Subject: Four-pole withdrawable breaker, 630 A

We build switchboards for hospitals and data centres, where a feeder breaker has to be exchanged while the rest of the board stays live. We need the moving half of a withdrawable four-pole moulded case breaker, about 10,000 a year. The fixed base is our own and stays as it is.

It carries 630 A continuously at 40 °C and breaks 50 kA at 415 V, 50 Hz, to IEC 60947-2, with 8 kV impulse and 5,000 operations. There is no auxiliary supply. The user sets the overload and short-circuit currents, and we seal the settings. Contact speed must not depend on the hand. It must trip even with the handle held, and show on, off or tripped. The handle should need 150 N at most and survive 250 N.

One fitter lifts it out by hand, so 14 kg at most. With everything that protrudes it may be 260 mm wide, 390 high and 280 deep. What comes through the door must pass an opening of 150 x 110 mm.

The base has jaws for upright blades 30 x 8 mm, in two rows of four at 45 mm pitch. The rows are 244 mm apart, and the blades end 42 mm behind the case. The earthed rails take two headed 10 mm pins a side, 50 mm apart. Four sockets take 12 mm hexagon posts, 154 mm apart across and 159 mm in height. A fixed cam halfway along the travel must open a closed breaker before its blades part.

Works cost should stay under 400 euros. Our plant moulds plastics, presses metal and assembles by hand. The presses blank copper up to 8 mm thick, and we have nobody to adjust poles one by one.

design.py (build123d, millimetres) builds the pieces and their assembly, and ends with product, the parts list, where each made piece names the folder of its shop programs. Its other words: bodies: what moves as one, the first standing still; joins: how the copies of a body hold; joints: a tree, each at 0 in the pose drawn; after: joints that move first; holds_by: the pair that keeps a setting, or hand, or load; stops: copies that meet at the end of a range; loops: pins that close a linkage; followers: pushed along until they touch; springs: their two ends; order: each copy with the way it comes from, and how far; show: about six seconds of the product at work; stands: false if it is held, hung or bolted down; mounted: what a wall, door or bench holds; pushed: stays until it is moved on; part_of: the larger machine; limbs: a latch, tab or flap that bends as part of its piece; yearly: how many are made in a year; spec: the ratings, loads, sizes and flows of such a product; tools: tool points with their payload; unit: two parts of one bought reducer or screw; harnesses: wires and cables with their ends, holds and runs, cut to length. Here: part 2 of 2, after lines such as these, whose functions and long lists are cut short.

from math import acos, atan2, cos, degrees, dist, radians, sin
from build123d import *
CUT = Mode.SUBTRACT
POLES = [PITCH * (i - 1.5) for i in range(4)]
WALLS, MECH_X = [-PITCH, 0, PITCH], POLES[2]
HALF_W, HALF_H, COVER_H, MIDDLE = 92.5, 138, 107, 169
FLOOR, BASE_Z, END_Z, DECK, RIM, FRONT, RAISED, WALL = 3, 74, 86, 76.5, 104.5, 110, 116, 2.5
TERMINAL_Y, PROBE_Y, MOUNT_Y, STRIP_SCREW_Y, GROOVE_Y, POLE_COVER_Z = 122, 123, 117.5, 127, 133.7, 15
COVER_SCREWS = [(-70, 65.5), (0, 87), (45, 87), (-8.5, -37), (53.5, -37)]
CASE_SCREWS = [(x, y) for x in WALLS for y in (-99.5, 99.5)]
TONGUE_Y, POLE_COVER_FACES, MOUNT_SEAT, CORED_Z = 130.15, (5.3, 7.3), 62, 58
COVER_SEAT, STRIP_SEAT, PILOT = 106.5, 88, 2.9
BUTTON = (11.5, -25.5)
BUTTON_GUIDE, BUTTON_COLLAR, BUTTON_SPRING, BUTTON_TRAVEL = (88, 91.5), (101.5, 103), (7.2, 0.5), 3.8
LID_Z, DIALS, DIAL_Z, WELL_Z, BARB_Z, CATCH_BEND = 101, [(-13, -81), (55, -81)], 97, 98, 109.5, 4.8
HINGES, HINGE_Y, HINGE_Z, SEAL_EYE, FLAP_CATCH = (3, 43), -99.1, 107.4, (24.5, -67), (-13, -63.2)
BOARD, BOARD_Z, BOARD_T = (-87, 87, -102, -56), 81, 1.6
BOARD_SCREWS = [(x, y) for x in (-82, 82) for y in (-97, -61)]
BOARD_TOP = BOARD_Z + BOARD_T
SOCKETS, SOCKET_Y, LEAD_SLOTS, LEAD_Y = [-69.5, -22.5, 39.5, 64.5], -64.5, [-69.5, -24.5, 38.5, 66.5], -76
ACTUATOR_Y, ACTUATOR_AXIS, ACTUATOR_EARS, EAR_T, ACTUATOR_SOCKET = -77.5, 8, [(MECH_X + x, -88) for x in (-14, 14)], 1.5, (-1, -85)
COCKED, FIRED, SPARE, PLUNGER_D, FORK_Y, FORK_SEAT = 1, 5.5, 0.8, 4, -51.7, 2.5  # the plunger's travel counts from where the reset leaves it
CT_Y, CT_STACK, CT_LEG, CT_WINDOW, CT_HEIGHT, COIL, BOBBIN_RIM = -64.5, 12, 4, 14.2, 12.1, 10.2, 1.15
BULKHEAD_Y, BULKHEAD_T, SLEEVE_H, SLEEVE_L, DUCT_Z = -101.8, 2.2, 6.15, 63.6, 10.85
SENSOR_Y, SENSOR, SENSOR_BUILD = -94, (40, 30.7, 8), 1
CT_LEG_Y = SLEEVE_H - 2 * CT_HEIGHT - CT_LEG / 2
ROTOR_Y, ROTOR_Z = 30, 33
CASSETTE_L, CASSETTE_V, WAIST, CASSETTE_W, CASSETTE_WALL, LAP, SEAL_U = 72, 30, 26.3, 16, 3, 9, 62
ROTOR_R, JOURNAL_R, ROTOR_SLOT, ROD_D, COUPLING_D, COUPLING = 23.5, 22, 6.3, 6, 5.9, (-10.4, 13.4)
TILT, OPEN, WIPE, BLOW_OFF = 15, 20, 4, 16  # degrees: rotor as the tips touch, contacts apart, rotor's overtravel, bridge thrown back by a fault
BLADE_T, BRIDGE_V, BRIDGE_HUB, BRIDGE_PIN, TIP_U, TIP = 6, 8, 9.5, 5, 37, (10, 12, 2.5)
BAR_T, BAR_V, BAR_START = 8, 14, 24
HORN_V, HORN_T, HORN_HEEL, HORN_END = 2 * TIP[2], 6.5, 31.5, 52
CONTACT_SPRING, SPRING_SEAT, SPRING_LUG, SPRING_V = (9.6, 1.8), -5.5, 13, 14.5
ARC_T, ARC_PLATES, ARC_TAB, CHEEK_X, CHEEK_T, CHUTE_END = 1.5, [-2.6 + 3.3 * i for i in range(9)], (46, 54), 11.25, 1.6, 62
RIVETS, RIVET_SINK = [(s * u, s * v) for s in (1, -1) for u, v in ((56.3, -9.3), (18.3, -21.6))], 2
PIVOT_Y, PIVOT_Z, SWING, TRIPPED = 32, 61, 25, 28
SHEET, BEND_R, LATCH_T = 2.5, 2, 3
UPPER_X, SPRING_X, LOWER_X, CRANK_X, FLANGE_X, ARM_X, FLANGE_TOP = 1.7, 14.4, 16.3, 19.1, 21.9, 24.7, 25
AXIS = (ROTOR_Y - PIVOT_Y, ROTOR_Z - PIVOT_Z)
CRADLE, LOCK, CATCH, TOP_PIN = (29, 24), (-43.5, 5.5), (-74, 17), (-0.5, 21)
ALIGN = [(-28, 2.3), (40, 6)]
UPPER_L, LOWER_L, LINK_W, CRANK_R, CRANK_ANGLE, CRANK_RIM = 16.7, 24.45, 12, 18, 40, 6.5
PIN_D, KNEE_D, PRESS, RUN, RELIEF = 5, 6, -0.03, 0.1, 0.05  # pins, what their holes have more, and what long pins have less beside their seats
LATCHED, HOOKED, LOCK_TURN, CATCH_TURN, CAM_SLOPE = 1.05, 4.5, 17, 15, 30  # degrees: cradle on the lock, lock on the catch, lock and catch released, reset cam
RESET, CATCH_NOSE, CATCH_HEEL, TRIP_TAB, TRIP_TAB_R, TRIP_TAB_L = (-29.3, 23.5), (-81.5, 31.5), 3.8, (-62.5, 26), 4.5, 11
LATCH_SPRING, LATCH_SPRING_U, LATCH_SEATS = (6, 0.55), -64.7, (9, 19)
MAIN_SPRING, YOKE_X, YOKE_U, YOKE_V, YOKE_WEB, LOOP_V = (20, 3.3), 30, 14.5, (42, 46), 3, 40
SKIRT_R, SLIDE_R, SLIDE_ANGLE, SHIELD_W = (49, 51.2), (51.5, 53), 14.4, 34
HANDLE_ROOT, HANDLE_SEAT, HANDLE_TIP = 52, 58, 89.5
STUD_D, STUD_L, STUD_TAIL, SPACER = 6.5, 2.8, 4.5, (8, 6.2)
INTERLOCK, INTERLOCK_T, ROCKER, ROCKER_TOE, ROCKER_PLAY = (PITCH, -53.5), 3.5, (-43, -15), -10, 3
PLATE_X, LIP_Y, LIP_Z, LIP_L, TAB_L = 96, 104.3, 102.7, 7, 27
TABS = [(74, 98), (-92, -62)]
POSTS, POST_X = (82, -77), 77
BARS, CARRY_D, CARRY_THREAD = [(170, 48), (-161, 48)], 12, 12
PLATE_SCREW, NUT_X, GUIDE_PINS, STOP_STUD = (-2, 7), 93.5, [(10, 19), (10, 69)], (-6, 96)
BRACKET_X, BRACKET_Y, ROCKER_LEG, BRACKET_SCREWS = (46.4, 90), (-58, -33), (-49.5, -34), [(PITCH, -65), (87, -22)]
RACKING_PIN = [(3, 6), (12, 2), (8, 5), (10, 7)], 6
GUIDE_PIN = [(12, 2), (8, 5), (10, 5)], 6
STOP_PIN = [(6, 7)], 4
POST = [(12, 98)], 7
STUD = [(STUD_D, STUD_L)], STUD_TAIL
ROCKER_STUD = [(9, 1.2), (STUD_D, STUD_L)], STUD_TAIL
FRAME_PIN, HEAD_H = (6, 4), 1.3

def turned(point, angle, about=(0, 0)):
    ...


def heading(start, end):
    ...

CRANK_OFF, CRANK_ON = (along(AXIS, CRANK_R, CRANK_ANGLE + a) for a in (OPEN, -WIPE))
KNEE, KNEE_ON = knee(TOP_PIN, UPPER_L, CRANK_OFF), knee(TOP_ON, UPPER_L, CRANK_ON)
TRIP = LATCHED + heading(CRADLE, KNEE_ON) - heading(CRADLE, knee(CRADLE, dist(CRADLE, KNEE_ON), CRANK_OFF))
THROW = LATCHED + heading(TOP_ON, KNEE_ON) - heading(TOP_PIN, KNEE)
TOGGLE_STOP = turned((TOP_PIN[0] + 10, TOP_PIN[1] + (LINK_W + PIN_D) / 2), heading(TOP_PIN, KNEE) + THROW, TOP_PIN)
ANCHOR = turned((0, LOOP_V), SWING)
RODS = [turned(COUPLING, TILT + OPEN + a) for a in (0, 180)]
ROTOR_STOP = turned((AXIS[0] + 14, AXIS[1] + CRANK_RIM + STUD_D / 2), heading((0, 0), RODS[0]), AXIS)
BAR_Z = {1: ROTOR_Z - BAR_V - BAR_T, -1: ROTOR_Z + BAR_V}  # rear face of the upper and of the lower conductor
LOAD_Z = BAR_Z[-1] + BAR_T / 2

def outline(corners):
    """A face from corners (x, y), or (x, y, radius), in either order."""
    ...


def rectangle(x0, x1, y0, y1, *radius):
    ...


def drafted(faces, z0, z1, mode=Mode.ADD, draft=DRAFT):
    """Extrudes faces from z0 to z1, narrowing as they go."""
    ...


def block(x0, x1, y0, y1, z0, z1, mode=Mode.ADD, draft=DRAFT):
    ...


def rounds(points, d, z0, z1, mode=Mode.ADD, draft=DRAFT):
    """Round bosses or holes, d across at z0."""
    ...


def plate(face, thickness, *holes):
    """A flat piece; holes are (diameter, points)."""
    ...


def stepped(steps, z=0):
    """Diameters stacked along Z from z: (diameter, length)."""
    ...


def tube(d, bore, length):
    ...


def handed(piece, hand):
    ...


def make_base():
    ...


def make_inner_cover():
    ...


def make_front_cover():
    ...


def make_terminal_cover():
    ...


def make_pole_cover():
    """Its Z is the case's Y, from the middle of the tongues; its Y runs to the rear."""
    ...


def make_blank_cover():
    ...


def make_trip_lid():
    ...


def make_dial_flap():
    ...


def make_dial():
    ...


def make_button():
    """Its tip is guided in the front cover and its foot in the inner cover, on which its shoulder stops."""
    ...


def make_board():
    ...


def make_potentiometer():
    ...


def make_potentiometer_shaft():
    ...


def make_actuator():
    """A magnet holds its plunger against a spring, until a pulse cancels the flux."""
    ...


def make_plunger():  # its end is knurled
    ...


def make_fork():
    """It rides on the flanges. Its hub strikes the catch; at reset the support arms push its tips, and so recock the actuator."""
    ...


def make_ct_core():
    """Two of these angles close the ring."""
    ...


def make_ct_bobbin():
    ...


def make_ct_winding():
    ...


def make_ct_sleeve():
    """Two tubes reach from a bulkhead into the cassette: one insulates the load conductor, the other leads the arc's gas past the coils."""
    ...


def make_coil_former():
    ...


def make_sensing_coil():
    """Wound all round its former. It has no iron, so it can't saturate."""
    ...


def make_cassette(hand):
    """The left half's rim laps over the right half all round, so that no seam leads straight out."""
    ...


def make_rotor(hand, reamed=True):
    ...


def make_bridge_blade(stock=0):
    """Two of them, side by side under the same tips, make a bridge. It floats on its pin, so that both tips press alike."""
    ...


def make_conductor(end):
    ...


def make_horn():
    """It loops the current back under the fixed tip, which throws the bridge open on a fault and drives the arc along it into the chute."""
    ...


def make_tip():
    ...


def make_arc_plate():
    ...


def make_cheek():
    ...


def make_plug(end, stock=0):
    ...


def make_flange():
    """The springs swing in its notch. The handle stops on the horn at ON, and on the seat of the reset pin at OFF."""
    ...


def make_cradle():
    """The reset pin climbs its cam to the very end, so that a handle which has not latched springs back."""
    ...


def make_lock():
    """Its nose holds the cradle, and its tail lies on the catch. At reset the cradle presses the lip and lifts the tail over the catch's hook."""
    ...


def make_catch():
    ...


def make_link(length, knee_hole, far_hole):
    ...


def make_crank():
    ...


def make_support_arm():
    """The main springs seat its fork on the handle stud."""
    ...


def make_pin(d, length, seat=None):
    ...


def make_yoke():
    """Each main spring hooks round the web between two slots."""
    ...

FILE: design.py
def shield(radii, y0, y1, low, width=SHIELD_W):
    """A curved plate about the handle's pivot."""
    with BuildSketch(Plane.YZ, mode=Mode.PRIVATE) as arc:
        Circle(radii[1])
        Circle(radii[0], mode=CUT)
        add(rectangle(y0, y1, low, 60), mode=Mode.INTERSECT)
    extrude(arc.sketch, width / 2, both=True)


def make_skirt():
    with BuildPart() as skirt:
        shield(SKIRT_R, -30.8, 30.8, 38.6)
        block(-12.5, 12.5, -12, 12, SKIRT_R[0] + 0.3, HANDLE_ROOT)
        rounds([(0, 0)], 11, SKIRT_R[0] + 0.3, YOKE_V[1])
        for s in (-1, 1):  # keys to handle and yoke, pads on the yoke, and room for the springs' hooks
            block(-9.7, 9.7, s * 5.9, s * 7.5, HANDLE_ROOT, HANDLE_ROOT + 3)
            block(-10, 10, s * (YOKE_U - 3.5), s * (YOKE_U + 0.5), SKIRT_R[0] - 0.7, YOKE_V[1])
            block(-10, 10, s * (YOKE_U + 0.1), s * (YOKE_U + 2.1), SKIRT_R[0] - 1.7, YOKE_V[1] - 2.5)
            with Locations(Location((s * (SPRING_X + 1), 0, LOOP_V), (0, 90, 0))):
                Cylinder(MAIN_SPRING[0] / 2 + 0.2, MAIN_SPRING[1] + 2.6, mode=CUT)
        rounds([(0, 0)], 4.5, HANDLE_ROOT, YOKE_V[1], CUT, 0)
    return skirt.part


def make_slide():
    with BuildPart() as slide:
        shield(SLIDE_R, -46.3, 46.3, 23.5)
        shield(SLIDE_R, -33.85, -27.5, 23.5, 2 * (FLANGE_X + SHEET))  # ears that rest on the fork
        block(-12.8, 12.8, -22.5, 21.5, 60, 40, CUT, 0)
    return slide.part


def make_handle():
    shoulder = HANDLE_ROOT + 6.5
    with BuildPart() as handle:
        drafted(rectangle(-12.5, 12.5, -12, 12, 1.5), HANDLE_ROOT, shoulder)
        for z, width, thick in ((shoulder, 24.6, 21), (HANDLE_TIP, 23.6, 10.6)):
            with BuildSketch(Plane.XY.offset(z)):
                RectangleRounded(width, thick, 1.5)
        loft()
        fillet(handle.edges().group_by(Axis.Z)[-1], 0.8)
        with BuildPart(mode=CUT):  # hollow round the screw's boss
            for z, width, thick in ((HANDLE_ROOT, 19.8, 16.4), (shoulder, 19.6, 16), (HANDLE_TIP - 2.5, 18.6, 6.4)):
                with BuildSketch(Plane.XY.offset(z)):
                    Rectangle(width, thick)
            loft(ruled=True)
            block(-5.8, 5.8, -5.9, 5.9, HANDLE_TIP, HANDLE_ROOT, CUT)
            block(-5.8, 5.8, -9, 9, HANDLE_TIP, shoulder + 6, CUT)
        rounds([(0, 0)], 8.2, HANDLE_TIP, HANDLE_SEAT, CUT)
        rounds([(0, 0)], 4.5, HANDLE_SEAT, HANDLE_ROOT, CUT, 0)
    return handle.part


def make_frame_pin():
    body, tail = FRAME_PIN
    end = [(1.5 * tail, HEAD_H), (tail, SHEET)]
    return stepped([*end, (body, 2 * FLANGE_X), *end[::-1]], -FLANGE_X - SHEET - HEAD_H)


def make_interlock():
    """Its foot reaches over the load conductor to the catch's heel."""
    top, reach = PIVOT_Z + CATCH_HEEL, MECH_X - INTERLOCK[0] - 3
    with BuildPart() as interlock:
        drafted(outline([(-3, ROCKER_TOE), (3, ROCKER_TOE), (3, top, 3), (reach, top), (reach, top - 4, 1), (-3, top - 7, 2)]), 0, INTERLOCK_T)
    return interlock.part


def make_rocker():
    u, v = ROCKER
    corners = [*[(*turned((u + du, 0), -ROCKER_PLAY, ROCKER), 1.5) for du in (8, 1)], (u - 6, ROCKER_TOE - 1.5, 2), (u - 10.5, ROCKER_TOE + 0.6, 4), (u - 15, ROCKER_TOE - 2.5, 1.5), (u - 6, v - 8, 4),
               (u - 3, v - 34, 3), (u + 9, v - 27, 3), (u + 4, v - 18, 3), (u + 7, v - 4, 4)]
    return plate(outline(corners), SHEET, (STUD_D + RUN, [ROCKER]))


# ---- Carriage
def plate_outline():
    (top0, top1), (low0, low1) = TABS
    return outline([(-LIP_Y, LIP_Z), (-LIP_Y, 99.5, 1.3), (-128, 99.5, 60), (-155, 89, 30), (-MIDDLE, 71, 6), (-MIDDLE, 10, 24), (low0, 10, 1.5), (low0, BEND_R), (low1, BEND_R),
                    (low1, 6, 1.3), (low1 + 3, 6, 1.3), (low1 + 3, -2, 3), (-51, -19, 5), (18.5, -19, 5), (19, 5, 2), (29, 5, 2), (33, -19, 6), (top0 - 3, -19, 4), (top0 - 3, 6, 1.3),
                    (top0, 6, 1.3), (top0, BEND_R), (top1, BEND_R), (top1, 12, 1.5), (177, 12, 20), (177, 75, 8), (110, 99.5, 10), (LIP_Y, 99.5, 1.3), (LIP_Y, LIP_Z)])


def plate_face(hand):
    with BuildSketch(mode=Mode.PRIVATE) as face:
        add(plate_outline())
        add(rectangle(-16, -8, 13, 22, 1.5), mode=CUT)
        with Locations((-115, 17)):
            SlotOverall(12, 6, mode=CUT)
        holes = [(6.6, BARS + [PLATE_SCREW]), (RACKING_PIN[1] + 0.1, GUIDE_PINS), (4.5, [(51, 3), (-33, 1), (-148, 23)]), (6, [(160, 69)])]
        if hand > 0:
            add(rectangle(50, 100, 70, 94, 2), mode=CUT)  # window, kept clear of the lip's bend
            holes.append((STOP_PIN[1] + 0.1, [STOP_STUD]))
        for d, points in holes:
            with Locations(*points):
                Circle(d / 2, mode=CUT)
    return face.face()


def bend(plane, length, radius=BEND_R, thickness=SHEET):
    """A quarter bend about the plane's origin, in its first quadrant."""
    with BuildSketch(plane, mode=Mode.PRIVATE) as ring:
        Circle(radius + thickness)
        Circle(radius, mode=CUT)
        Rectangle(10, 10, align=Align.MIN, mode=Mode.INTERSECT)
    extrude(ring.sketch, length, dir=plane.z_dir)


def make_side_plate(hand):
    """Its lip and two tabs turn in toward -Z and grip the case."""
    with BuildPart() as side:
        extrude(plate_face(hand), SHEET, dir=(0, 0, 1))
        bend(Plane((-LIP_Y, LIP_Z, -BEND_R), x_dir=(0, 1, 0), z_dir=(1, 0, 0)), 2 * LIP_Y)
        block(-LIP_Y, LIP_Y, LIP_Z + BEND_R, LIP_Z + BEND_R + SHEET, -BEND_R, -BEND_R - LIP_L, draft=0)
        for (u0, u1), post in zip(TABS, POSTS):
            bend(Plane((u0, BEND_R, -BEND_R), x_dir=(0, 0, 1), z_dir=(1, 0, 0)), u1 - u0)
            block(u0, u1, -SHEET, 0, -BEND_R, -BEND_R - TAB_L, draft=0)
            with Locations(Location((post, 0, POST_X - PLATE_X), (90, 0, 0))):
                Cylinder(POST[1] / 2 + 0.05, 4 * SHEET, mode=CUT)
    return handed(side.part, hand)


def make_riveted(steps, tail):
    """A pin on z = 0, with its tail riveted over behind the sheet."""
    return stepped([(1.5 * tail, HEAD_H), (tail, SHEET), *steps[::-1]], -SHEET - HEAD_H)


def make_post():
    (across, length), = POST[0]
    with BuildPart() as post:
        with BuildSketch():
            RegularPolygon(across / 2, 6, major_radius=False)
        extrude(amount=length)
        add(make_riveted([], POST[1]))
    return post.part


def make_carrying_bar():
    with BuildPart() as bar:
        Cylinder(CARRY_D / 2, 2 * PLATE_X)
        for s in (-1, 1):
            rounds([(0, 0)], 6, s * PLATE_X, s * (PLATE_X - CARRY_THREAD), CUT, 0)  # M6
            rounds([(0, 0)], 5, s * PLATE_X, s * (PLATE_X - CARRY_THREAD - 4), CUT, 0)
    return bar.part


def bracket_legs():
    """The short leg carries the interlock's rocker, the long one the slot."""
    root, (y0, y1), (short0, short1) = -SHEET - BEND_R, BRACKET_Y, ROCKER_LEG
    with BuildSketch(mode=Mode.PRIVATE) as short:
        add(outline([(short0, root), (short0, -23, 4), (short1, -23, 4), (short1, root)]))
        with Locations(ROCKER):
            Circle((STUD_TAIL + RUN) / 2, mode=CUT)
    with BuildSketch(mode=Mode.PRIVATE) as long:
        add(outline([(y0, root), (y0, -80, 5), (y0 + 4, -99, 3), (y1, -99, 3), (y1, root)]))
        with Locations(((y0 + y1) / 2, -68)):
            SlotOverall(22, 9, rotation=90, mode=CUT)
    return short.face(), long.face()


BRACKET_FOOT = (BRACKET_X[0] + SHEET + BEND_R, BRACKET_X[1] - SHEET - BEND_R)


def bracket_foot():
    """Its two lugs are screwed into walls of the base."""
    (x0, x1), (y0, y1), (short0, short1) = BRACKET_FOOT, BRACKET_Y, ROCKER_LEG
    with BuildSketch(mode=Mode.PRIVATE) as foot:
        add(outline([(x0, short1), (x0, short0), (x0 + 3, short0, 1.3), (x0 + 3, -59, 1.3), (39, -59, 3), (39, -71, 3), (60, -71, 3), (66, y0, 3), (x1, y0),
                     (x1, y1), (x1 - 3, y1, 1.3), (x1 - 3, -28, 1.3), (93, -28, 3), (93, -16, 3), (74, -16, 3), (x0 + 5, short1, 3)]))
        with Locations(*BRACKET_SCREWS):
            Circle(2, mode=CUT)
    return foot.face()


def make_bracket():
    (x0, x1), (y0, y1), root = BRACKET_FOOT, BRACKET_Y, -SHEET - BEND_R
    with BuildPart() as bracket:
        extrude(bracket_foot(), SHEET, dir=(0, 0, -1))
        bend(Plane((x0, ROCKER_LEG[1], root), x_dir=(0, 0, 1), z_dir=(0, -1, 0)), ROCKER_LEG[1] - ROCKER_LEG[0])
        bend(Plane((x1, y1, root), x_dir=(1, 0, 0), z_dir=(0, -1, 0)), y1 - y0)
        for leg, x in zip(bracket_legs(), (BRACKET_X[0], BRACKET_X[1] - SHEET)):
            extrude(Plane.YZ.offset(x) * leg, SHEET, dir=(1, 0, 0))
    return bracket.part


# ---- Standard parts
def make_cap_screw(d, length, head, key):
    with BuildPart() as screw:
        add(stepped([(d, length), (head, d)], -length))
        chamfer(screw.edges().sort_by(Axis.Z)[-1], d / 12)
        with BuildSketch(Plane.XY.offset(d)):
            RegularPolygon(key / 2, 6, major_radius=False)
        extrude(amount=-0.55 * d, mode=CUT)
    return screw.part


def make_pan_screw(d, length, head, high):
    with BuildPart() as screw:
        add(stepped([(d, length), (head, high)], -length))
        fillet(screw.edges().sort_by(Axis.Z)[-1], high / 2)
        with BuildSketch(Plane.XY.offset(high)):
            Rectangle(d, d / 4)
            Rectangle(d / 4, d)
        extrude(amount=-0.6 * high, mode=CUT)
    return screw.part


def make_lock_nut():
    with BuildPart() as nut:
        with BuildSketch():
            RegularPolygon(5, 6, major_radius=False)
        extrude(amount=5.2)
        rounds([(0, 0)], 9.4, 5.2, 7, draft=20)
        rounds([(0, 0)], 6, 0, 7, CUT, 0)
    return nut.part


def make_rivet():
    grip = 2 * (CASSETTE_W - RIVET_SINK)
    with BuildPart() as rivet:
        add(stepped([(5.2, 1.8), (3, grip), (5.2, 1.8)], -grip - 1.8))
        fillet([rivet.edges().sort_by(Axis.Z)[i] for i in (0, -1)], 1.7)
    return rivet.part


def make_rod(d, length):
    return stepped([(d, length)])


def make_spring(size, length):
    return tube(size[0], size[0] - 2 * size[1], length)


def make_main_spring():
    outer, wire = MAIN_SPRING
    with BuildPart() as spring:
        add(make_spring(MAIN_SPRING, MAIN_LENGTH - 20).moved(Pos(Z=11)))
        with Locations(*[Location((0, 0, z), (90, 0, 0)) for z in (LOOP_R, MAIN_LENGTH - LOOP_R)]):
            Torus(LOOP_R, wire / 2)  # the hooks are drawn closed, and as far as the middle of their wire
        block(-outer, outer, -outer, outer, 0, MAIN_LENGTH, Mode.INTERSECT, 0)
    return spring.part


LOOP_R, UNDER_KNEE = (MAIN_SPRING[0] - MAIN_SPRING[1]) / 2, (KNEE_D - RELIEF + MAIN_SPRING[1]) / 2
MAIN_LENGTH = round(UNDER_KNEE + dist(KNEE, ANCHOR) + LOOP_R, 2)
PIN_L, KNEE_L, RESET_L = (2 * (x + SHEET) for x in (UPPER_X, LOWER_X + 1.5, ARM_X + 0.5))
COUPLING_L, ALIGNMENT_L = 174.6, 175.4
SPACER_L = FLANGE_X - LATCH_T / 2 - 0.1


# ---- Places
def case(x=0, y=0, z=0, turn=0):
    return Location((0, 0, MIDDLE), (90, 0, 0)) * Location((x, y, z), turn)


def side(x, at=(0, 0), turn=0):
    """X is u, Y is v, and Z runs to the right."""
    return case(x, *at) * Plane.YZ.location * Rot(Z=turn)


def pole(x, turn=0, at=(0, 0)):
    return side(x, (ROTOR_Y, ROTOR_Z), turn) * Pos(*at)


def mech(x, at=(0, 0), turn=0):
    return side(MECH_X + x, (PIVOT_Y + at[0], PIVOT_Z + at[1]), turn)


def swung(angle):
    return case(MECH_X, PIVOT_Y, PIVOT_Z) * Rot(X=angle)


def transformer(x, y=CT_Y):
    return case(x, y, LOAD_Z) * Rot(X=90)


FLIP = Rot(Y=180)
OUTWARD = {1: Location(), -1: FLIP}
ENDS, SIDES = (0, 180), (-1, 1)

if __name__ == "__main__":
    base, inner_cover, front_cover, terminal_cover, pole_cover = make_base(), make_inner_cover(), make_front_cover(), make_terminal_cover(), make_pole_cover()
    cassettes, rotors, conductors, plugs = ({s: make(s) for s in SIDES} for make in (make_cassette, make_rotor, make_conductor, make_plug))
    blade, tip, arc_plate, cheek, rivet = make_bridge_blade(), make_tip(), make_arc_plate(), make_cheek(), make_rivet()
    core, bobbin, winding, sleeve = make_ct_core(), make_ct_bobbin(), make_ct_winding(), make_ct_sleeve()
    flange, crank, stud, frame_pin, spacer = make_flange(), make_crank(), make_riveted(*STUD), make_frame_pin(), tube(*SPACER, SPACER_L)
    upper_link, lower_link = make_link(UPPER_L, KNEE_D + PRESS, PIN_D + PRESS), make_link(LOWER_L, KNEE_D, STUD_D + RUN)
    contact_spring, main_spring, arm, pin = make_spring(CONTACT_SPRING, SPRING_LUG - SPRING_SEAT), make_main_spring(), make_support_arm(), make_pin(PIN_D, PIN_L)
    horn, former, sensing_coil = make_horn(), make_coil_former(), make_sensing_coil()
    dial, pot, pot_shaft = make_dial(), make_potentiometer(), make_potentiometer_shaft()
    racking_pin, guide_pin, post, bar = make_riveted(*RACKING_PIN), make_riveted(*GUIDE_PIN), make_post(), make_carrying_bar()
    screw, board_screw, ear_screw = make_pan_screw(3.5, 13, 6.6, 2.9), make_pan_screw(2.9, 8, 5.5, 2.4), make_pan_screw(2.9, 9.5, 5.5, 2.4)
    m6, m10, washer, nut = make_cap_screw(6, 12, 10, 5), make_cap_screw(10, 25, 16, 8), tube(23, 10.5, 2.5), make_lock_nut()
    terminals = [(x, s * TERMINAL_Y, BAR_Z[s] + BAR_T) for s in (1, -1) for x in POLES]
    wound = Pos(Y=CT_LEG_Y) * Plane.YZ.location
    assembly = Compound(children=[
        case() * base,  # Base-1
        case() * inner_cover,  # Inner cover-1
        case() * front_cover,  # Front cover-1
        *[case(turn=a) * terminal_cover for a in ENDS],  # Terminal cover
        *[case(x, turn=a) * Location((0, TONGUE_Y, END_Z), (-90, 0, 0)) * pole_cover for a in ENDS for x in POLES],  # Pole cover
        case() * make_blank_cover(),  # Blank cover-1
        case() * make_trip_lid(),  # Trip unit lid-1
        case() * make_dial_flap(),  # Dial flap-1
        case(*DIALS[0], DIAL_Z) * dial,  # Overload dial-1
        case(*DIALS[1], DIAL_Z) * dial,  # Short-circuit dial-1
        case(*BUTTON) * make_button(),  # Trip button-1
        case(*BUTTON, BUTTON_GUIDE[1]) * make_spring(BUTTON_SPRING, BUTTON_COLLAR[0] - BUTTON_GUIDE[1]),  # Button spring-1
        case(z=BOARD_Z) * make_board(),  # Trip board-1
        *[case(*at, BOARD_TOP) * pot for at in DIALS],  # Potentiometer
        *[case(*at, BOARD_TOP) * pot_shaft for at in DIALS],  # Potentiometer shaft
        case(MECH_X, ACTUATOR_Y, BOARD_TOP) * make_actuator(),  # Actuator-1
        case(MECH_X, ACTUATOR_Y, BOARD_TOP + ACTUATOR_AXIS) * Rot(X=-90) * make_plunger(),  # Actuator plunger-1
        case(MECH_X, FORK_Y, PIVOT_Z + FLANGE_TOP + RUN) * make_fork(),  # Reset fork-1
        *[transformer(x) * Location((0, SLEEVE_H - CT_HEIGHT, -CT_STACK / 2), a) * core for x in POLES for a in ENDS],  # Transformer core
        *[transformer(x) * wound * bobbin for x in POLES],  # Transformer bobbin
        *[transformer(x) * wound * winding for x in POLES],  # Transformer winding
        *[transformer(x, BULKHEAD_Y) * sleeve for x in POLES],  # Conductor sleeve
        *[transformer(x, SENSOR_Y + SENSOR_BUILD) * FLIP * former for x in POLES],  # Coil former
        *[transformer(x, SENSOR_Y) * FLIP * sensing_coil for x in POLES],  # Sensing coil
        *[pole(x - CASSETTE_W) * cassettes[1] for x in POLES],  # Left cassette half
        *[pole(x + CASSETTE_W) * FLIP * cassettes[-1] for x in POLES],  # Right cassette half
        *[pole(x + CASSETTE_W - RIVET_SINK, 0, at) * rivet for x in POLES for at in RIVETS],  # Cassette rivet
        *[pole(x - CASSETTE_W, TILT + OPEN) * rotors[1] for x in POLES],  # Left rotor half
        *[pole(x + CASSETTE_W, TILT + OPEN) * FLIP * rotors[-1] for x in POLES],  # Right rotor half
        *[pole(x + d, OPEN) * blade for x in POLES for d in (-BLADE_T, 0)],  # Bridge blade
        *[pole(x - 10) * make_rod(BRIDGE_PIN, 20) for x in POLES],  # Bridge pin
        *[pole(x, TILT + OPEN + a, (SPRING_SEAT, SPRING_V)) * Rot(Y=90) * contact_spring for x in POLES for a in ENDS],  # Contact spring
        *[pole(x, OPEN + a, (TIP_U, 0)) * Rot(X=90) * tip for x in POLES for a in ENDS],  # Moving tip
        *[pole(x, a, (TIP_U, -HORN_V)) * Rot(X=-90) * tip for x in POLES for a in ENDS],  # Fixed tip
        *[pole(x, a, (0, -HORN_V - HORN_T)) * Rot(X=-90) * horn for x in POLES for a in ENDS],  # Contact horn
        *[pole(x, 0, (0, -BAR_V)) * Rot(X=90) * conductors[1] for x in POLES],  # Line conductor
        *[pole(x, 180, (0, -BAR_V)) * Rot(X=90) * conductors[-1] for x in POLES],  # Load conductor
        *[pole(x + d, a) * cheek for x in POLES for d in (-CHEEK_X - CHEEK_T, CHEEK_X) for a in ENDS],  # Chute cheek
        *[pole(x, a, (0, v + ARC_T / 2)) * Rot(X=90) * arc_plate for x in POLES for a in ENDS for v in ARC_PLATES],  # Arc plate
        *[case(x, TERMINAL_Y, BAR_Z[1]) * Rot(Y=90) * plugs[1] for x in POLES],  # Line plug
        *[case(x, -TERMINAL_Y, BAR_Z[-1]) * Rot(Y=90) * plugs[-1] for x in POLES],  # Load plug
        *[case(*at) * washer for at in terminals],  # Terminal washer
        *[case(*at) * Pos(Z=2.5) * m10 for at in terminals],  # Terminal screw
        *[pole(-COUPLING_L / 2, 0, at) * make_rod(COUPLING_D, COUPLING_L) for at in RODS],  # Coupling rod
        *[mech(-MECH_X - ALIGNMENT_L / 2, at) * make_rod(ROD_D, ALIGNMENT_L) for at in ALIGN],  # Alignment rod
        *[mech(x) * flange for x in (-FLANGE_X - SHEET, FLANGE_X)],  # Flange
        *[mech(0, at) * frame_pin for at in (CRADLE, LOCK, CATCH)],  # Frame pin
        *[mech(x, at) * spacer for x in (-FLANGE_X, FLANGE_X - SPACER_L) for at in (CRADLE, LOCK, CATCH)],  # Spacer
        mech(-LATCH_T / 2) * make_cradle(),  # Cradle-1
        mech(-LATCH_T / 2) * make_lock(),  # Lock-1
        mech(-LATCH_T / 2) * make_catch(),  # Catch-1
        mech(-PIN_L / 2, TOGGLE_STOP) * pin,  # Toggle stop-1
        mech(0, (LATCH_SPRING_U, LATCH_SEATS[0])) * Rot(X=-90) * make_spring(LATCH_SPRING, LATCH_SEATS[1] - LATCH_SEATS[0]),  # Latch spring-1
        *[mech(x, KNEE, heading(KNEE, TOP_PIN)) * upper_link for x in (-UPPER_X - SHEET, UPPER_X)],  # Upper link
        *[mech(x, KNEE, heading(KNEE, CRANK_OFF)) * lower_link for x in (-LOWER_X - SHEET, LOWER_X)],  # Lower link
        mech(-PIN_L / 2, TOP_PIN) * pin,  # Top pin-1
        mech(-KNEE_L / 2, KNEE) * make_pin(KNEE_D, KNEE_L, PIN_L),  # Knee pin-1
        *[mech(x, AXIS, OPEN) * crank for x in (-CRANK_X - SHEET, CRANK_X)],  # Crank
        *[mech(s * x, at) * OUTWARD[-s] * stud for x, at in ((CRANK_X, CRANK_OFF), (FLANGE_X, AXIS), (FLANGE_X, ROTOR_STOP)) for s in SIDES],  # Stud
        *[mech(s * (FLANGE_X + SHEET)) * OUTWARD[s] * stud for s in SIDES],  # Handle stud
        side(BRACKET_X[0], ROCKER) * FLIP * make_riveted(*ROCKER_STUD),  # Rocker stud-1
        *[mech(s * SPRING_X, KNEE, heading(KNEE, ANCHOR)) * Location((-UNDER_KNEE, 0, 0), (0, 90, 90)) * main_spring for s in SIDES],  # Main spring
        *[mech(x, turn=SWING) * arm for x in (-ARM_X - SHEET, ARM_X)],  # Support arm
        swung(SWING) * Pos(Z=YOKE_V[0]) * make_yoke(),  # Spring yoke-1
        mech(-RESET_L / 2, RESET) * make_pin(PIN_D, RESET_L),  # Reset pin-1
        swung(SWING) * make_skirt(),  # Handle skirt-1
        swung(SLIDE_ANGLE) * make_slide(),  # Slot shield-1
        swung(SWING) * make_handle(),  # Handle-1
        swung(SWING) * Pos(Z=HANDLE_SEAT) * make_cap_screw(4, 16, 7, 3),  # Handle screw-1
        case(*INTERLOCK) * Rot(X=90) * Pos(Z=-INTERLOCK_T / 2) * make_interlock(),  # Interlock slide-1
        side(BRACKET_X[0] - SHEET - 0.1) * make_rocker(),  # Rocker-1
        case() * make_bracket(),  # Rear bracket-1
        side(-PLATE_X) * FLIP * make_side_plate(-1),  # Left side plate-1
        side(PLATE_X) * make_side_plate(1),  # Right side plate-1
        *[side(PLATE_X + SHEET, at) * racking_pin for at in GUIDE_PINS],  # Racking pin
        *[side(-PLATE_X - SHEET, at) * FLIP * guide_pin for at in GUIDE_PINS],  # Guide pin
        side(PLATE_X + SHEET, STOP_STUD) * make_riveted(*STOP_PIN),  # Stop pin-1
        *[case(s * POST_X, y, -SHEET) * FLIP * Rot(Z=30) * post for s in SIDES for y in POSTS],  # Guide post
        *[side(0, at) * bar for at in BARS],  # Carrying bar
        *[side(s * (PLATE_X + SHEET), at) * OUTWARD[s] * m6 for s in SIDES for at in (PLATE_SCREW, *BARS)],  # Plate screw
        *[side(s * NUT_X, PLATE_SCREW, 90) * OUTWARD[-s] * nut for s in SIDES],  # Lock nut
        *[case(*at, DECK) * screw for at in CASE_SCREWS],  # Case screw
        *[case(*at, COVER_SEAT) * screw for at in COVER_SCREWS],  # Cover screw
        *[case(*at, FRONT) * stepped([(12, 0.1)]) for at in COVER_SCREWS[3:]],  # Cover seal
        *[case(x, s * STRIP_SCREW_Y, STRIP_SEAT) * screw for s in (1, -1) for x in WALLS],  # Terminal cover screw
        *[case(*at, -SHEET) * FLIP * screw for at in BRACKET_SCREWS],  # Bracket screw
        *[case(*at, BOARD_TOP) * board_screw for at in BOARD_SCREWS],  # Board screw
        *[case(*at, BOARD_TOP + EAR_T) * ear_screw for at in ACTUATOR_EARS],  # Actuator screw
    ])


def copies(name, *numbers):
    return [f"{name}-{n}" for n in numbers]


def some(name, i, each):
    """The copies of a piece that belong to pole i."""
    return copies(name, *range(each * (i - 1) + 1, each * i + 1))


def every(name, count):
    return some(name, 1, count)


def made(name, material, finish, folder=None, **more):
    return {name: {"folder": folder or name.lower().replace(" ", "_"), "material": material, "finish": finish, **more}}


def point(place):
    return [round(c, 3) for c in place.position]


def put(names, way, travel=60):
    return {"put": names if isinstance(names, list) else [names], "from": way, "travel": travel}


def group(name, first, *steps):
    return {"group": name, "steps": [{"put": [first]}, *steps]}


def hinge(name, on, place, way, span=None, **more):
    return {"name": name, "type": "hinge", "on": on, "moves": name, "at": point(place), "axis": way, **({"range": span} if span else {}), **more}


def slide(name, place, way, travel, back=0):
    return {"name": name, "type": "slide", "on": "frame", "moves": name, "at": point(place), "axis": way, "range": [back, travel]}


LEFT, RIGHT, UP, DOWN, AHEAD, BEHIND = [-1, 0, 0], [1, 0, 0], [0, 0, 1], [0, 0, -1], [0, -1, 0], [0, 1, 0]
HANDLE_WAY = [0, -cos(radians(SWING)), -sin(radians(SWING))]
PALE, DARK, ZINC, SOFT = "#dcdedb plastic", "#2b2624 plastic", "zinc steel", "cold-heading steel C10C"
NUMBERS, RELEASED = range(1, 5), {"button": BUTTON_TRAVEL, "handle": TRIPPED, "rotor": 0}
CLOSING, LINKS = {"handle": 2 * SWING, "cradle": LATCHED, "lock": HOOKED}, ("left link", "right link")
POT = {"bought": "PCB potentiometer 9 mm, 10k linear, M7 bush, D shaft 10", "material": "zinc steel", "finish": ZINC}
ACTUATOR = {"bought": "magnetically held trip solenoid (flux shifter) 12 V pulse, 24 ohm, spring 50 N, stroke 4.5, sprung reset overtravel", "material": "zinc steel", "finish": ZINC}


def lead(unit, at, out, row):
    return {"on": unit, "by": "lead", "at": point(case(*at)), "out": out, "row": row, "pitch": 2}


def coil_leads(i, x, slot):
    """The leads of a pole's two coils rise through inner cover and board to one plug."""
    supply, sensor, trunk, z = (66, 22, 39, 68) if x == MECH_X else (75, 12, 35, 72)
    beside = [(x + 12, -87, 24), (x + 17.5, -83, 33), (x + 17.5, LEAD_Y - 4, 54)]
    return {"name": f"Transformer {i}", "after": f"@transformer {i}",
            "ends": {"supply": lead(f"Transformer winding-{i}", (x + 4, CT_Y - CT_STACK / 2 - COIL - 1.3, LOAD_Z + CT_LEG_Y - 2), DOWN, RIGHT),
                     "sensor": lead(f"Sensing coil-{i}", (x, SENSOR_Y + SENSOR[2], LOAD_Z + 17.5), UP, RIGHT),
                     "plug": {"board": "Trip board-1", "ref": f"J{i}", "after": "@trip unit", "keyed": "a swap leaves one lead too short"}},
            "holds": {"breakout": {"at": point(case(slot, LEAD_Y, z)), "along": AHEAD}},
            "runs": [["supply", supply, *[point(case(*p)) for p in beside], "breakout"], ["sensor", sensor, "breakout"], ["breakout", trunk, "plug"]],
            "wires": [[f"CT{i}A", "supply.1", "plug.1", "AWG26 red", 0.25], [f"CT{i}B", "supply.2", "plug.2", "AWG26 black", 0.25],
                      [f"SENSE{i}", "sensor.1", "plug.3", "AWG26 white", 0.001], ["MID", "sensor.2", "plug.4", "AWG26 blue", 0.001]]}


def pole_steps(i):
    upper, lower = 2 * i - 1, 2 * i
    face = [0, cos(radians(OPEN)), sin(radians(OPEN))]
    cheeks = some("Chute cheek", i, 4)
    chutes = [group(f"chute {n}", left, put(some("Arc plate", n, len(ARC_PLATES)), RIGHT, 30), put(right, RIGHT, 30))
              for n, left, right in zip((upper, lower), cheeks, cheeks[2:])]
    return [
        group(f"bridge {i}", f"Bridge blade-{upper}", put(f"Bridge blade-{lower}", RIGHT, 10), put(f"Moving tip-{upper}", face, 10), put(f"Moving tip-{lower}", [-c for c in face], 10)),
        *chutes,
        group(f"line {i}", f"Line conductor-{i}", put(f"Contact horn-{upper}", AHEAD, 10), put(f"Fixed tip-{upper}", AHEAD, 10), put(f"@chute {upper}", AHEAD, 10)),
        group(f"load {i}", f"Load conductor-{i}", put(f"Contact horn-{lower}", BEHIND, 10), put(f"Fixed tip-{lower}", BEHIND, 10), put(f"@chute {lower}", BEHIND, 10)),
        group(f"sensor {i}", f"Coil former-{i}", {"put": [f"Sensing coil-{i}"], "in_place": "wound"}),
        group(f"sleeve {i}", f"Conductor sleeve-{i}", put(f"@sensor {i}", UP)),
        group(f"transformer {i}", f"Transformer bobbin-{i}", {"put": [f"Transformer winding-{i}"], "in_place": "wound"},
              put(f"Transformer core-{upper}", LEFT), put(f"Transformer core-{lower}", RIGHT), put(f"@sleeve {i}", DOWN, 70)),
        group(f"rotor {i}", f"Left rotor half-{i}", put(f"Bridge pin-{i}", RIGHT), put(f"@bridge {i}", RIGHT), put(some("Contact spring", i, 2), RIGHT),
              put(f"Right rotor half-{i}", RIGHT)),
        group(f"pole {i}", f"Left cassette half-{i}", put([f"@line {i}", f"@load {i}", f"@rotor {i}"], RIGHT),
              put(f"Right cassette half-{i}", RIGHT), put(some("Cassette rivet", i, len(RIVETS)), RIGHT), put(f"@transformer {i}", DOWN, 110))]


product = {
    "name": "Withdrawable four-pole moulded case breaker, 630 A",
    "yearly": 10000,
    "pieces": {
        **made("Base", "BMC", DARK), **made("Inner cover", "BMC", PALE), **made("Front cover", "PC V0", PALE), **made("Terminal cover", "PC V0", PALE),
        **made("Pole cover", "PC V0", PALE), **made("Blank cover", "PC V0", PALE), **made("Trip unit lid", "PC V0", PALE), **made("Dial flap", "PC", "clear"),
        **made("Overload dial", "acetal (POM)", "#eab340 plastic", "dial"), **made("Short-circuit dial", "acetal (POM)", "#e0455c plastic", "dial"),
        **made("Trip button", "PA6-GF30 V0", DARK), **made("Trip board", "FR4", "green plastic"),
        **made("Transformer core", "electrical steel M270-35A", "steel"), **made("Transformer bobbin", "PBT-GF30 V0", DARK),
        **made("Transformer winding", "copper winding", "copper"), **made("Conductor sleeve", "PBT-GF30 V0", DARK),
        **made("Sensing coil", "copper winding", "copper"), **made("Coil former", "PBT-GF30 V0", DARK), **made("Reset fork", "PA6-GF30 V0", DARK),
        **made("Left cassette half", "BMC", "grey plastic"), **made("Right cassette half", "BMC", "grey plastic"),
        **made("Left rotor half", "BMC", "brown plastic"), **made("Right rotor half", "BMC", "brown plastic"),
        **made("Bridge blade", "copper ETP", "copper"), **made("Line conductor", "copper ETP", "silver"), **made("Load conductor", "copper ETP", "silver"),
        **made("Moving tip", "tungsten-copper contact", "silver"), **made("Fixed tip", "silver contact AgSnO2", "silver"),
        **made("Contact horn", "copper ETP", "copper"), **made("Button spring", "spring steel", "steel"),
        **made("Contact spring", "spring steel", "steel"), **made("Main spring", "spring steel", "steel"), **made("Latch spring", "spring steel", "steel"),
        **made("Chute cheek", "PA6 V0", "white plastic"), **made("Arc plate", "steel DC01", "nickel"),
        **made("Line plug", "copper ETP", "silver"), **made("Load plug", "copper ETP", "silver"),
        **made("Coupling rod", "pultruded GRP", "beige plastic"), **made("Alignment rod", "pultruded GRP", "beige plastic"),
        **made("Interlock slide", "PBT-GF30 V0", DARK),
        **{name: made(name, "structural steel S355", ZINC)[name] for name in (  # the cold-forming strip grade S355MC
            "Flange", "Crank", "Upper link", "Lower link", "Support arm", "Spring yoke", "Rocker", "Rear bracket", "Left side plate", "Right side plate")},
        **made("Cradle", "case-hardening steel 16MnCr5", "blackened steel"), **made("Lock", "case-hardening steel 16MnCr5", "blackened steel"),
        **made("Catch", "case-hardening steel 16MnCr5", "blackened steel"),
        **made("Knee pin", "hardened shaft steel", "steel"), **made("Reset pin", "hardened shaft steel", "steel"),
        **made("Top pin", "hardened shaft steel", "steel", "short_pin"), **made("Toggle stop", "hardened shaft steel", "steel", "short_pin"), **made("Spacer", "brass C260", "brass"),
        **made("Handle", "PA6-GF30 V0", DARK), **made("Handle skirt", "PBT-GF30 V0", PALE), **made("Slot shield", "PC V0", PALE),
        **made("Carrying bar", "mild steel S235", "black paint"),
        **made("Frame pin", "case-hardening steel 16MnCr5", ZINC, set=True), **made("Handle stud", SOFT, ZINC, "stud", set=True),
        **{name: made(name, SOFT, ZINC, set=True)[name] for name in ("Stud", "Rocker stud", "Racking pin", "Guide pin", "Stop pin", "Guide post")},
        "Potentiometer": {**POT, "grams": 3}, "Potentiometer shaft": {**POT, "grams": 1},
        "Actuator": {**ACTUATOR, "grams": 45}, "Actuator plunger": {**ACTUATOR, "grams": 9},
        "Cassette rivet": {"bought": "RIVET 3x28"}, "Bridge pin": {"bought": "ISO2338 5x20"}, "Lock nut": {"bought": "ISO7040 M6"},
        "Terminal screw": {"bought": "ISO4762 M10x25"}, "Handle screw": {"bought": "ISO4762 M4x16", "finish": "blackened steel"},
        "Plate screw": {"bought": "ISO4762 M6x12", "finish": "blackened steel"}, "Actuator screw": {"bought": "TAPPING 2.9x9.5"},
        "Terminal washer": {"bought": "conical spring washer DIN 6796 M10", "material": "spring steel", "finish": ZINC, "grams": 6},
        "Cover seal": {"bought": "self-adhesive security seal 12 mm, tears when lifted", "material": "PC", "finish": "#e0455c plastic", "grams": 0.02},
        **{name: {"bought": "TAPPING 3.5x13"} for name in ("Case screw", "Cover screw", "Terminal cover screw", "Bracket screw")},
        "Board screw": {"bought": "TAPPING 2.9x8"}},
    "bodies": {
        "frame": ["Base-1"],
        "handle": [*every("Support arm", 2), "Spring yoke-1", "Reset pin-1", "Handle skirt-1", "Handle-1", "Handle screw-1"],
        "shield": ["Slot shield-1"],
        "rotor": [*every("Left rotor half", 4), *every("Right rotor half", 4), *every("Bridge pin", 4), *every("Coupling rod", 2), *every("Crank", 2), *every("Stud", 2)],
        **{f"bridge {i}": [*some("Bridge blade", i, 2), *some("Moving tip", i, 2)] for i in NUMBERS},
        "cradle": ["Cradle-1", "Toggle stop-1"], "upper links": [*every("Upper link", 2), "Top pin-1", "Knee pin-1"], "left link": ["Lower link-1"], "right link": ["Lower link-2"],
        "lock": ["Lock-1"], "catch": ["Catch-1"], "button": ["Trip button-1"], "plunger": ["Actuator plunger-1", "Reset fork-1"],
        "interlock": ["Interlock slide-1"], "rocker": ["Rocker-1"], "flap": ["Dial flap-1"],
        "overload": ["Overload dial-1", "Potentiometer shaft-1"], "short circuit": ["Short-circuit dial-1", "Potentiometer shaft-2"]},
    "joins": [
        *[[t, b, "solder"] for i in NUMBERS for t in some("Moving tip", i, 2) for b in some("Bridge blade", i, 2)],  # silver brazed by induction
        *[[h, f"{bar} conductor-{i}", "solder"] for i in NUMBERS for h, bar in zip(some("Contact horn", i, 2), ("Line", "Load"))],
        *[[t, h, "solder"] for t, h in zip(every("Fixed tip", 8), every("Contact horn", 8))],
        *[[f"Transformer {a}", b, "glue"] for i in NUMBERS for a, b in (  # impregnated with varnish as one
            (f"winding-{i}", f"Transformer bobbin-{i}"), (f"core-{2 * i - 1}", f"Transformer bobbin-{i}"),
            (f"core-{2 * i - 1}", f"Transformer core-{2 * i}"), (f"core-{2 * i}", f"Conductor sleeve-{i}"))],
        *[[f"Sensing coil-{i}", f"{on}-{i}", "glue"] for i in NUMBERS for on in ("Coil former", "Conductor sleeve")],
        *[[pin, f, "stake"] for pin in every("Frame pin", 3) for f in every("Flange", 2)],
        *[[stud, f"{on}-{n}", "stake"] for n in (1, 2) for stud, on in ((f"Stud-{n}", "Crank"), (f"Stud-{n + 2}", "Flange"), (f"Stud-{n + 4}", "Flange"), (f"Handle stud-{n}", "Flange"))],
        *[[pin, link, "press"] for pin, name in (("Top pin-1", "Upper link"), ("Knee pin-1", "Upper link"), ("Reset pin-1", "Support arm")) for link in every(name, 2)],
        *[[arm, "Spring yoke-1", "weld"] for arm in every("Support arm", 2)],  # MAG fillets
        ["Toggle stop-1", "Cradle-1", "press"], ["Actuator plunger-1", "Reset fork-1", "press"], ["Rocker stud-1", "Rear bracket-1", "stake"],
        *[[pin, "Left side plate-1", "stake"] for pin in (*every("Guide pin", 2), *copies("Guide post", 1, 2))],
        *[[pin, "Right side plate-1", "stake"] for pin in (*every("Racking pin", 2), *copies("Guide post", 3, 4), "Stop pin-1")],
        *[[p, "Trip board-1", "solder"] for p in every("Potentiometer", 2)],
        *[[f"Plate screw-{n + i}", f"Carrying bar-{i}", "glue"] for n in (1, 4) for i in (1, 2)], ["Handle screw-1", "Spring yoke-1", "glue"],  # anaerobic thread locker
        *[[seal, "Front cover-1", "glue"] for seal in every("Cover seal", 2)],
        ["Blank cover-1", "Front cover-1", "snap"]],
    "joints": [
        hinge("handle", "frame", mech(0), LEFT, [0, 2 * SWING]),
        hinge("shield", "frame", mech(0), LEFT, [0, 2 * SLIDE_ANGLE + 1], after={"handle": 2 * SWING}),  # the handle lifts it, and it sinks back with the handle
        hinge("rotor", "frame", pole(MECH_X), LEFT, [0, OPEN + WIPE], after=CLOSING),
        *[hinge(f"bridge {i}", "rotor", pole(x), RIGHT, [0, BLOW_OFF], after={**CLOSING, "rotor": OPEN}) for i, x in zip(NUMBERS, POLES)],
        hinge("catch", "frame", mech(0, CATCH), LEFT, [0, CATCH_TURN]),
        hinge("lock", "frame", mech(0, LOCK), RIGHT, [0, LOCK_TURN], after={**RELEASED, "cradle": TRIP}),  # it turns as the cradle starts to rise
        hinge("cradle", "frame", mech(0, CRADLE), LEFT, [0, TRIP], after={**RELEASED, "lock": LOCK_TURN}),  # over its first degree it moves with the lock
        hinge("upper links", "cradle", mech(0, TOP_PIN), RIGHT, [0, THROW], after={**RELEASED, "lock": LOCK_TURN}),
        *[hinge(link, "upper links", mech(s * (LOWER_X + SHEET / 2), KNEE), RIGHT) for link, s in zip(LINKS, SIDES)],
        slide("button", case(*BUTTON, 100), BEHIND, BUTTON_TRAVEL),
        slide("plunger", case(MECH_X, ACTUATOR_Y, BOARD_TOP + ACTUATOR_AXIS), UP, FIRED, -SPARE) | {"after": {"handle": TRIPPED}, "holds_by": ["Actuator-1", "Actuator plunger-1"]},
        slide("interlock", case(*INTERLOCK, 12), AHEAD, 2.3, -0.6),
        hinge("rocker", "frame", side(INTERLOCK[0], ROCKER), LEFT, [-ROCKER_PLAY, 13]),
        hinge("flap", "frame", case(MECH_X, HINGE_Y, HINGE_Z), RIGHT, [0, 96], after={"flap catch": CATCH_BEND}, holds_by="hand"),
        *[hinge(name, "frame", case(*at, DIAL_Z), BEHIND, [-150, 150], holds_by=[f"Potentiometer-{n}", f"Potentiometer shaft-{n}"])
          for n, name, at in zip((1, 2), ("overload", "short circuit"), DIALS)]],
    "limbs": [{"name": "flap catch", "of": "Trip unit lid-1", "box": [point(Pos(*FLAP_CATCH) * Pos(*corner)) for corner in ((-3.5, -1.2, WELL_Z + 0.2), (3.5, 1.8, FRONT + 1))],
               "at": point(case(*FLAP_CATCH, WELL_Z + 0.2) * Pos(Y=0.7)), "axis": LEFT, "range": [0, CATCH_BEND]}],

    "loops": [{"between": [link, "rotor"], "at": point(mech(s * (LOWER_X + SHEET / 2), CRANK_OFF)), "axis": RIGHT} for link, s in zip(LINKS, SIDES)],
    "stops": [{"joint": joint, "at": at, "between": pair} for joint, at, pair in (
        ("handle", 0, ["Reset pin-1", "Flange-1"]), ("handle", 2 * SWING, ["Spring yoke-1", "Flange-1"]),
        ("rotor", 0, ["Crank-1", "Stud-5"]), ("upper links", THROW, ["Upper link-1", "Toggle stop-1"]), ("catch", CATCH_TURN, ["Catch-1", "Inner cover-1"]),
        ("lock", LOCK_TURN, ["Lock-1", "Left cassette half-3"]), ("cradle", TRIP, ["Upper link-1", "Toggle stop-1"]),
        ("shield", 0, ["Slot shield-1", "Reset fork-1"]), ("button", 0, ["Trip button-1", "Front cover-1"]), ("button", BUTTON_TRAVEL, ["Trip button-1", "Inner cover-1"]),
        ("rocker", -ROCKER_PLAY, ["Rocker-1", "Base-1"]), ("flap", 0, ["Dial flap-1", "Trip unit lid-1"]), ("flap", 96, ["Dial flap-1", "Front cover-1"]))],
    "followers": [
        *[{"joint": f"bridge {i}", "between": [f"Moving tip-{2 * i - 1}", f"Fixed tip-{2 * i - 1}"], "toward": -1} for i in NUMBERS],
        {"joint": "shield", "between": ["Slot shield-1", "Handle skirt-1"], "pushed": True},
        {"joint": "interlock", "between": ["Interlock slide-1", "Rocker-1"], "toward": -1},
        {"joint": "catch", "between": ["Catch-1", "Reset fork-1", "Trip button-1", "Interlock slide-1", "Lock-1"], "toward": -1}],
    "springs": [
        *[{"copy": spring, "from": ["rotor", point(pole(x, TILT + OPEN + a, (SPRING_SEAT, SPRING_V)))], "to": [f"bridge {i}", point(pole(x, TILT + OPEN + a, (SPRING_LUG, SPRING_V)))]}
          for i, x in zip(NUMBERS, POLES) for spring, a in zip(some("Contact spring", i, 2), ENDS)],
        # between the middles of knee pin and upper hook, 13 less than over the hooks
        *[{"copy": spring, "from": ["upper links", point(mech(s * SPRING_X, KNEE))], "to": ["handle", point(mech(s * SPRING_X, ANCHOR))]} for spring, s in zip(every("Main spring", 2), SIDES)],
        {"copy": "Button spring-1", "from": ["frame", point(case(*BUTTON, BUTTON_GUIDE[1]))], "to": ["button", point(case(*BUTTON, BUTTON_COLLAR[0]))]},
        {"copy": "Latch spring-1", "from": ["lock", point(mech(0, (LATCH_SPRING_U, LATCH_SEATS[0])))], "to": ["catch", point(mech(0, (LATCH_SPRING_U, LATCH_SEATS[1])))]}],
    "order": [
        *[step for i in NUMBERS for step in pole_steps(i)],
        group("support", "Spring yoke-1", put(every("Support arm", 2), [-c for c in HANDLE_WAY]), put("Reset pin-1", RIGHT)),
        *[group(f"crank {n}", f"Crank-{n}", put(f"Stud-{n}", inside)) for n, inside in ((1, RIGHT), (2, LEFT))],
        *[group(f"flange {n}", f"Flange-{n}", put(copies("Stud", n + 2, n + 4), inside), put(f"Handle stud-{n}", outside)) for n, inside, outside in ((1, RIGHT, LEFT), (2, LEFT, RIGHT))],
        group("toggle", "Cradle-1", put(["Toggle stop-1", "Top pin-1"], RIGHT), put("Upper link-1", LEFT), put("Knee pin-1", RIGHT), put("Upper link-2", RIGHT),
              put("Main spring-1", LEFT), put("Main spring-2", RIGHT), put("Lower link-1", LEFT), put("Lower link-2", RIGHT), put("@crank 1", LEFT), put("@crank 2", RIGHT)),
        group("mechanism", "@flange 1", put(every("Frame pin", 3), RIGHT), put(every("Spacer", 3), RIGHT), put("@toggle", RIGHT), put("Lock-1", RIGHT), put("Catch-1", RIGHT),
              put("Latch spring-1", RIGHT), put(copies("Spacer", 4, 5, 6), RIGHT), put("@flange 2", RIGHT), put("@support", HANDLE_WAY, 80)),  # the main springs are then stretched and hooked into the yoke
        group("pack", "@pole 3", put("@mechanism", AHEAD, 100), put("Interlock slide-1", RIGHT), put("@pole 2", LEFT), put("@pole 1", LEFT), put("@pole 4", RIGHT),
              put(every("Alignment rod", 2), RIGHT, 180), put(every("Coupling rod", 2), RIGHT, 180)),
        group("trip unit", "Trip board-1", put(["Potentiometer-1", "Potentiometer shaft-1"], AHEAD), put(["Potentiometer-2", "Potentiometer shaft-2"], AHEAD),
              put(["Overload dial-1", "Short-circuit dial-1"], AHEAD)),
        group("actuator", "Reset fork-1", put(["Actuator-1", "Actuator plunger-1"], DOWN)),
        group("bracket", "Rear bracket-1", put("Rocker-1", LEFT), put("Rocker stud-1", LEFT)),
        group("left plate", "Left side plate-1", put(every("Guide pin", 2), LEFT), put(copies("Guide post", 1, 2), BEHIND)),
        group("right plate", "Right side plate-1", put([*every("Racking pin", 2), "Stop pin-1"], RIGHT), put(copies("Guide post", 3, 4), BEHIND)),
        {"put": ["Base-1"]}, put("@pack", AHEAD, 100), put([*every("Line plug", 4), *every("Load plug", 4)], BEHIND), put(every("Terminal washer", 8), AHEAD, 90),
        put(every("Terminal screw", 8), AHEAD, 110), put(every("Pole cover", 8), AHEAD, 70), put("Inner cover-1", AHEAD), put(every("Case screw", 6), AHEAD),
        put("@trip unit", AHEAD), put(every("Board screw", 4), AHEAD), put("@actuator", AHEAD), put(every("Actuator screw", 2), AHEAD),
        put("Trip unit lid-1", AHEAD), put("Dial flap-1", AHEAD), put("Handle skirt-1", HANDLE_WAY),
        {"put": ["Slot shield-1"], "path": [[2.5 * c for c in HANDLE_WAY], [0, -50, 0]]}, put("Button spring-1", AHEAD), put("Trip button-1", AHEAD),
        put("Front cover-1", AHEAD), put(every("Cover screw", 5), AHEAD), put("Blank cover-1", AHEAD),
        {"put": ["Handle-1"], "path": [[4 * c for c in HANDLE_WAY], [0, -50, 0]]}, put("Handle screw-1", HANDLE_WAY), put(every("Terminal cover", 2), AHEAD), put(every("Terminal cover screw", 6), AHEAD),
        put("@bracket", BEHIND), put(every("Bracket screw", 2), BEHIND, 110), put(every("Lock nut", 2), BEHIND),
        put("@left plate", LEFT), put("@right plate", RIGHT), put("Carrying bar-1", UP), put("Carrying bar-2", DOWN),
        put(copies("Plate screw", 1, 2, 3), LEFT), put(copies("Plate screw", 4, 5, 6), RIGHT), put(every("Cover seal", 2), AHEAD)],
    "harnesses": [
        *[coil_leads(*pole_at) for pole_at in zip(NUMBERS, POLES, LEAD_SLOTS)],
        {"name": "Actuator", "after": "@actuator",
         "ends": {"unit": lead("Actuator-1", (MECH_X - 10, ACTUATOR_Y + 8, BOARD_TOP + ACTUATOR_AXIS), LEFT, AHEAD), "plug": {"board": "Trip board-1", "ref": "J5"}},
         "runs": [["unit", 30, point(case(2, -75, 95)), "plug"]], "wires": [["+15V", "unit.1", "plug.1", "AWG26 red", 0.6], ["COIL", "unit.2", "plug.2", "AWG26 black", 0.6]]}],
    "show": [
        {"move": {"flap catch": CATCH_BEND}, "seconds": 0.1}, {"move": {"flap": 90}, "seconds": 0.6}, {"move": {"overload": 100, "short circuit": -100}, "seconds": 0.6}, {"move": {"flap": 0}, "seconds": 0.5},
        {"move": {"flap catch": 0}, "seconds": 0.1}, {"move": {"handle": 2.2, "cradle": LATCHED, "lock": HOOKED, "rotor": 0, "plunger": COCKED}, "seconds": 0.1}, {"move": {"handle": 40}, "seconds": 0.7},
        {"move": {"rotor": OPEN + WIPE, "cradle": LATCHED}, "seconds": 0.2}, {"move": {"handle": 2 * SWING}, "seconds": 0.2},  # the toggle snaps shut
        {"move": {"handle": 2 * SWING}, "seconds": 0.6}, {"move": {"plunger": FIRED}, "seconds": 0.3},  # a fault trips it
        {"move": {"lock": LOCK_TURN, "cradle": 2.2, "rotor": OPEN}, "seconds": 0.1}, {"move": {"cradle": TRIP, "rotor": 0, "handle": TRIPPED}, "seconds": 0.3},
        {"move": {"handle": TRIPPED}, "seconds": 0.4}, {"move": {"handle": 12, "cradle": 9, "rotor": 0}, "seconds": 0.4},  # reset
        {"move": {"handle": 3.3, "cradle": 2.4, "rotor": 0, "plunger": 1.5}, "seconds": 0.3}, {"move": {"handle": 0, "cradle": 0, "lock": 0, "rotor": 0, "plunger": 0}, "seconds": 0.2}],
    "stands": False, "part_of": "withdrawable base in a switchboard", "mounted": [*every("Guide pin", 2), *every("Racking pin", 2)],  # its rails earth the side plates
    "spec": {"volts": 415, "amps": 630, "hz": 50, "ka": 50, "bil_kv": 8, "watts_lost": 150, "cooling": "AN", "ip": 20, "grams": 11800, "size": [229, 245, 346],
             "mates": [["Line plug-1", "plug blade 30x8"], ["Load plug-1", "plug blade 30x8"], ["Racking pin-1", "rail pin 10"], ["Guide pin-1", "rail pin 10"],
                       ["Guide post-1", "hexagon post 12"]],
             "swap": {"pull": AHEAD, "grip": "Carrying bar-1", "release": "the base's crank", "live": False, "tools": True},
             "work": [{"drive": "button", "by": "finger", "out": "catch", "travel": 9}],
             "loads": [{"on": "Handle-1", "newtons": 250, "way": DOWN}, {"on": "Carrying bar-1", "newtons": 220, "way": UP}]}}
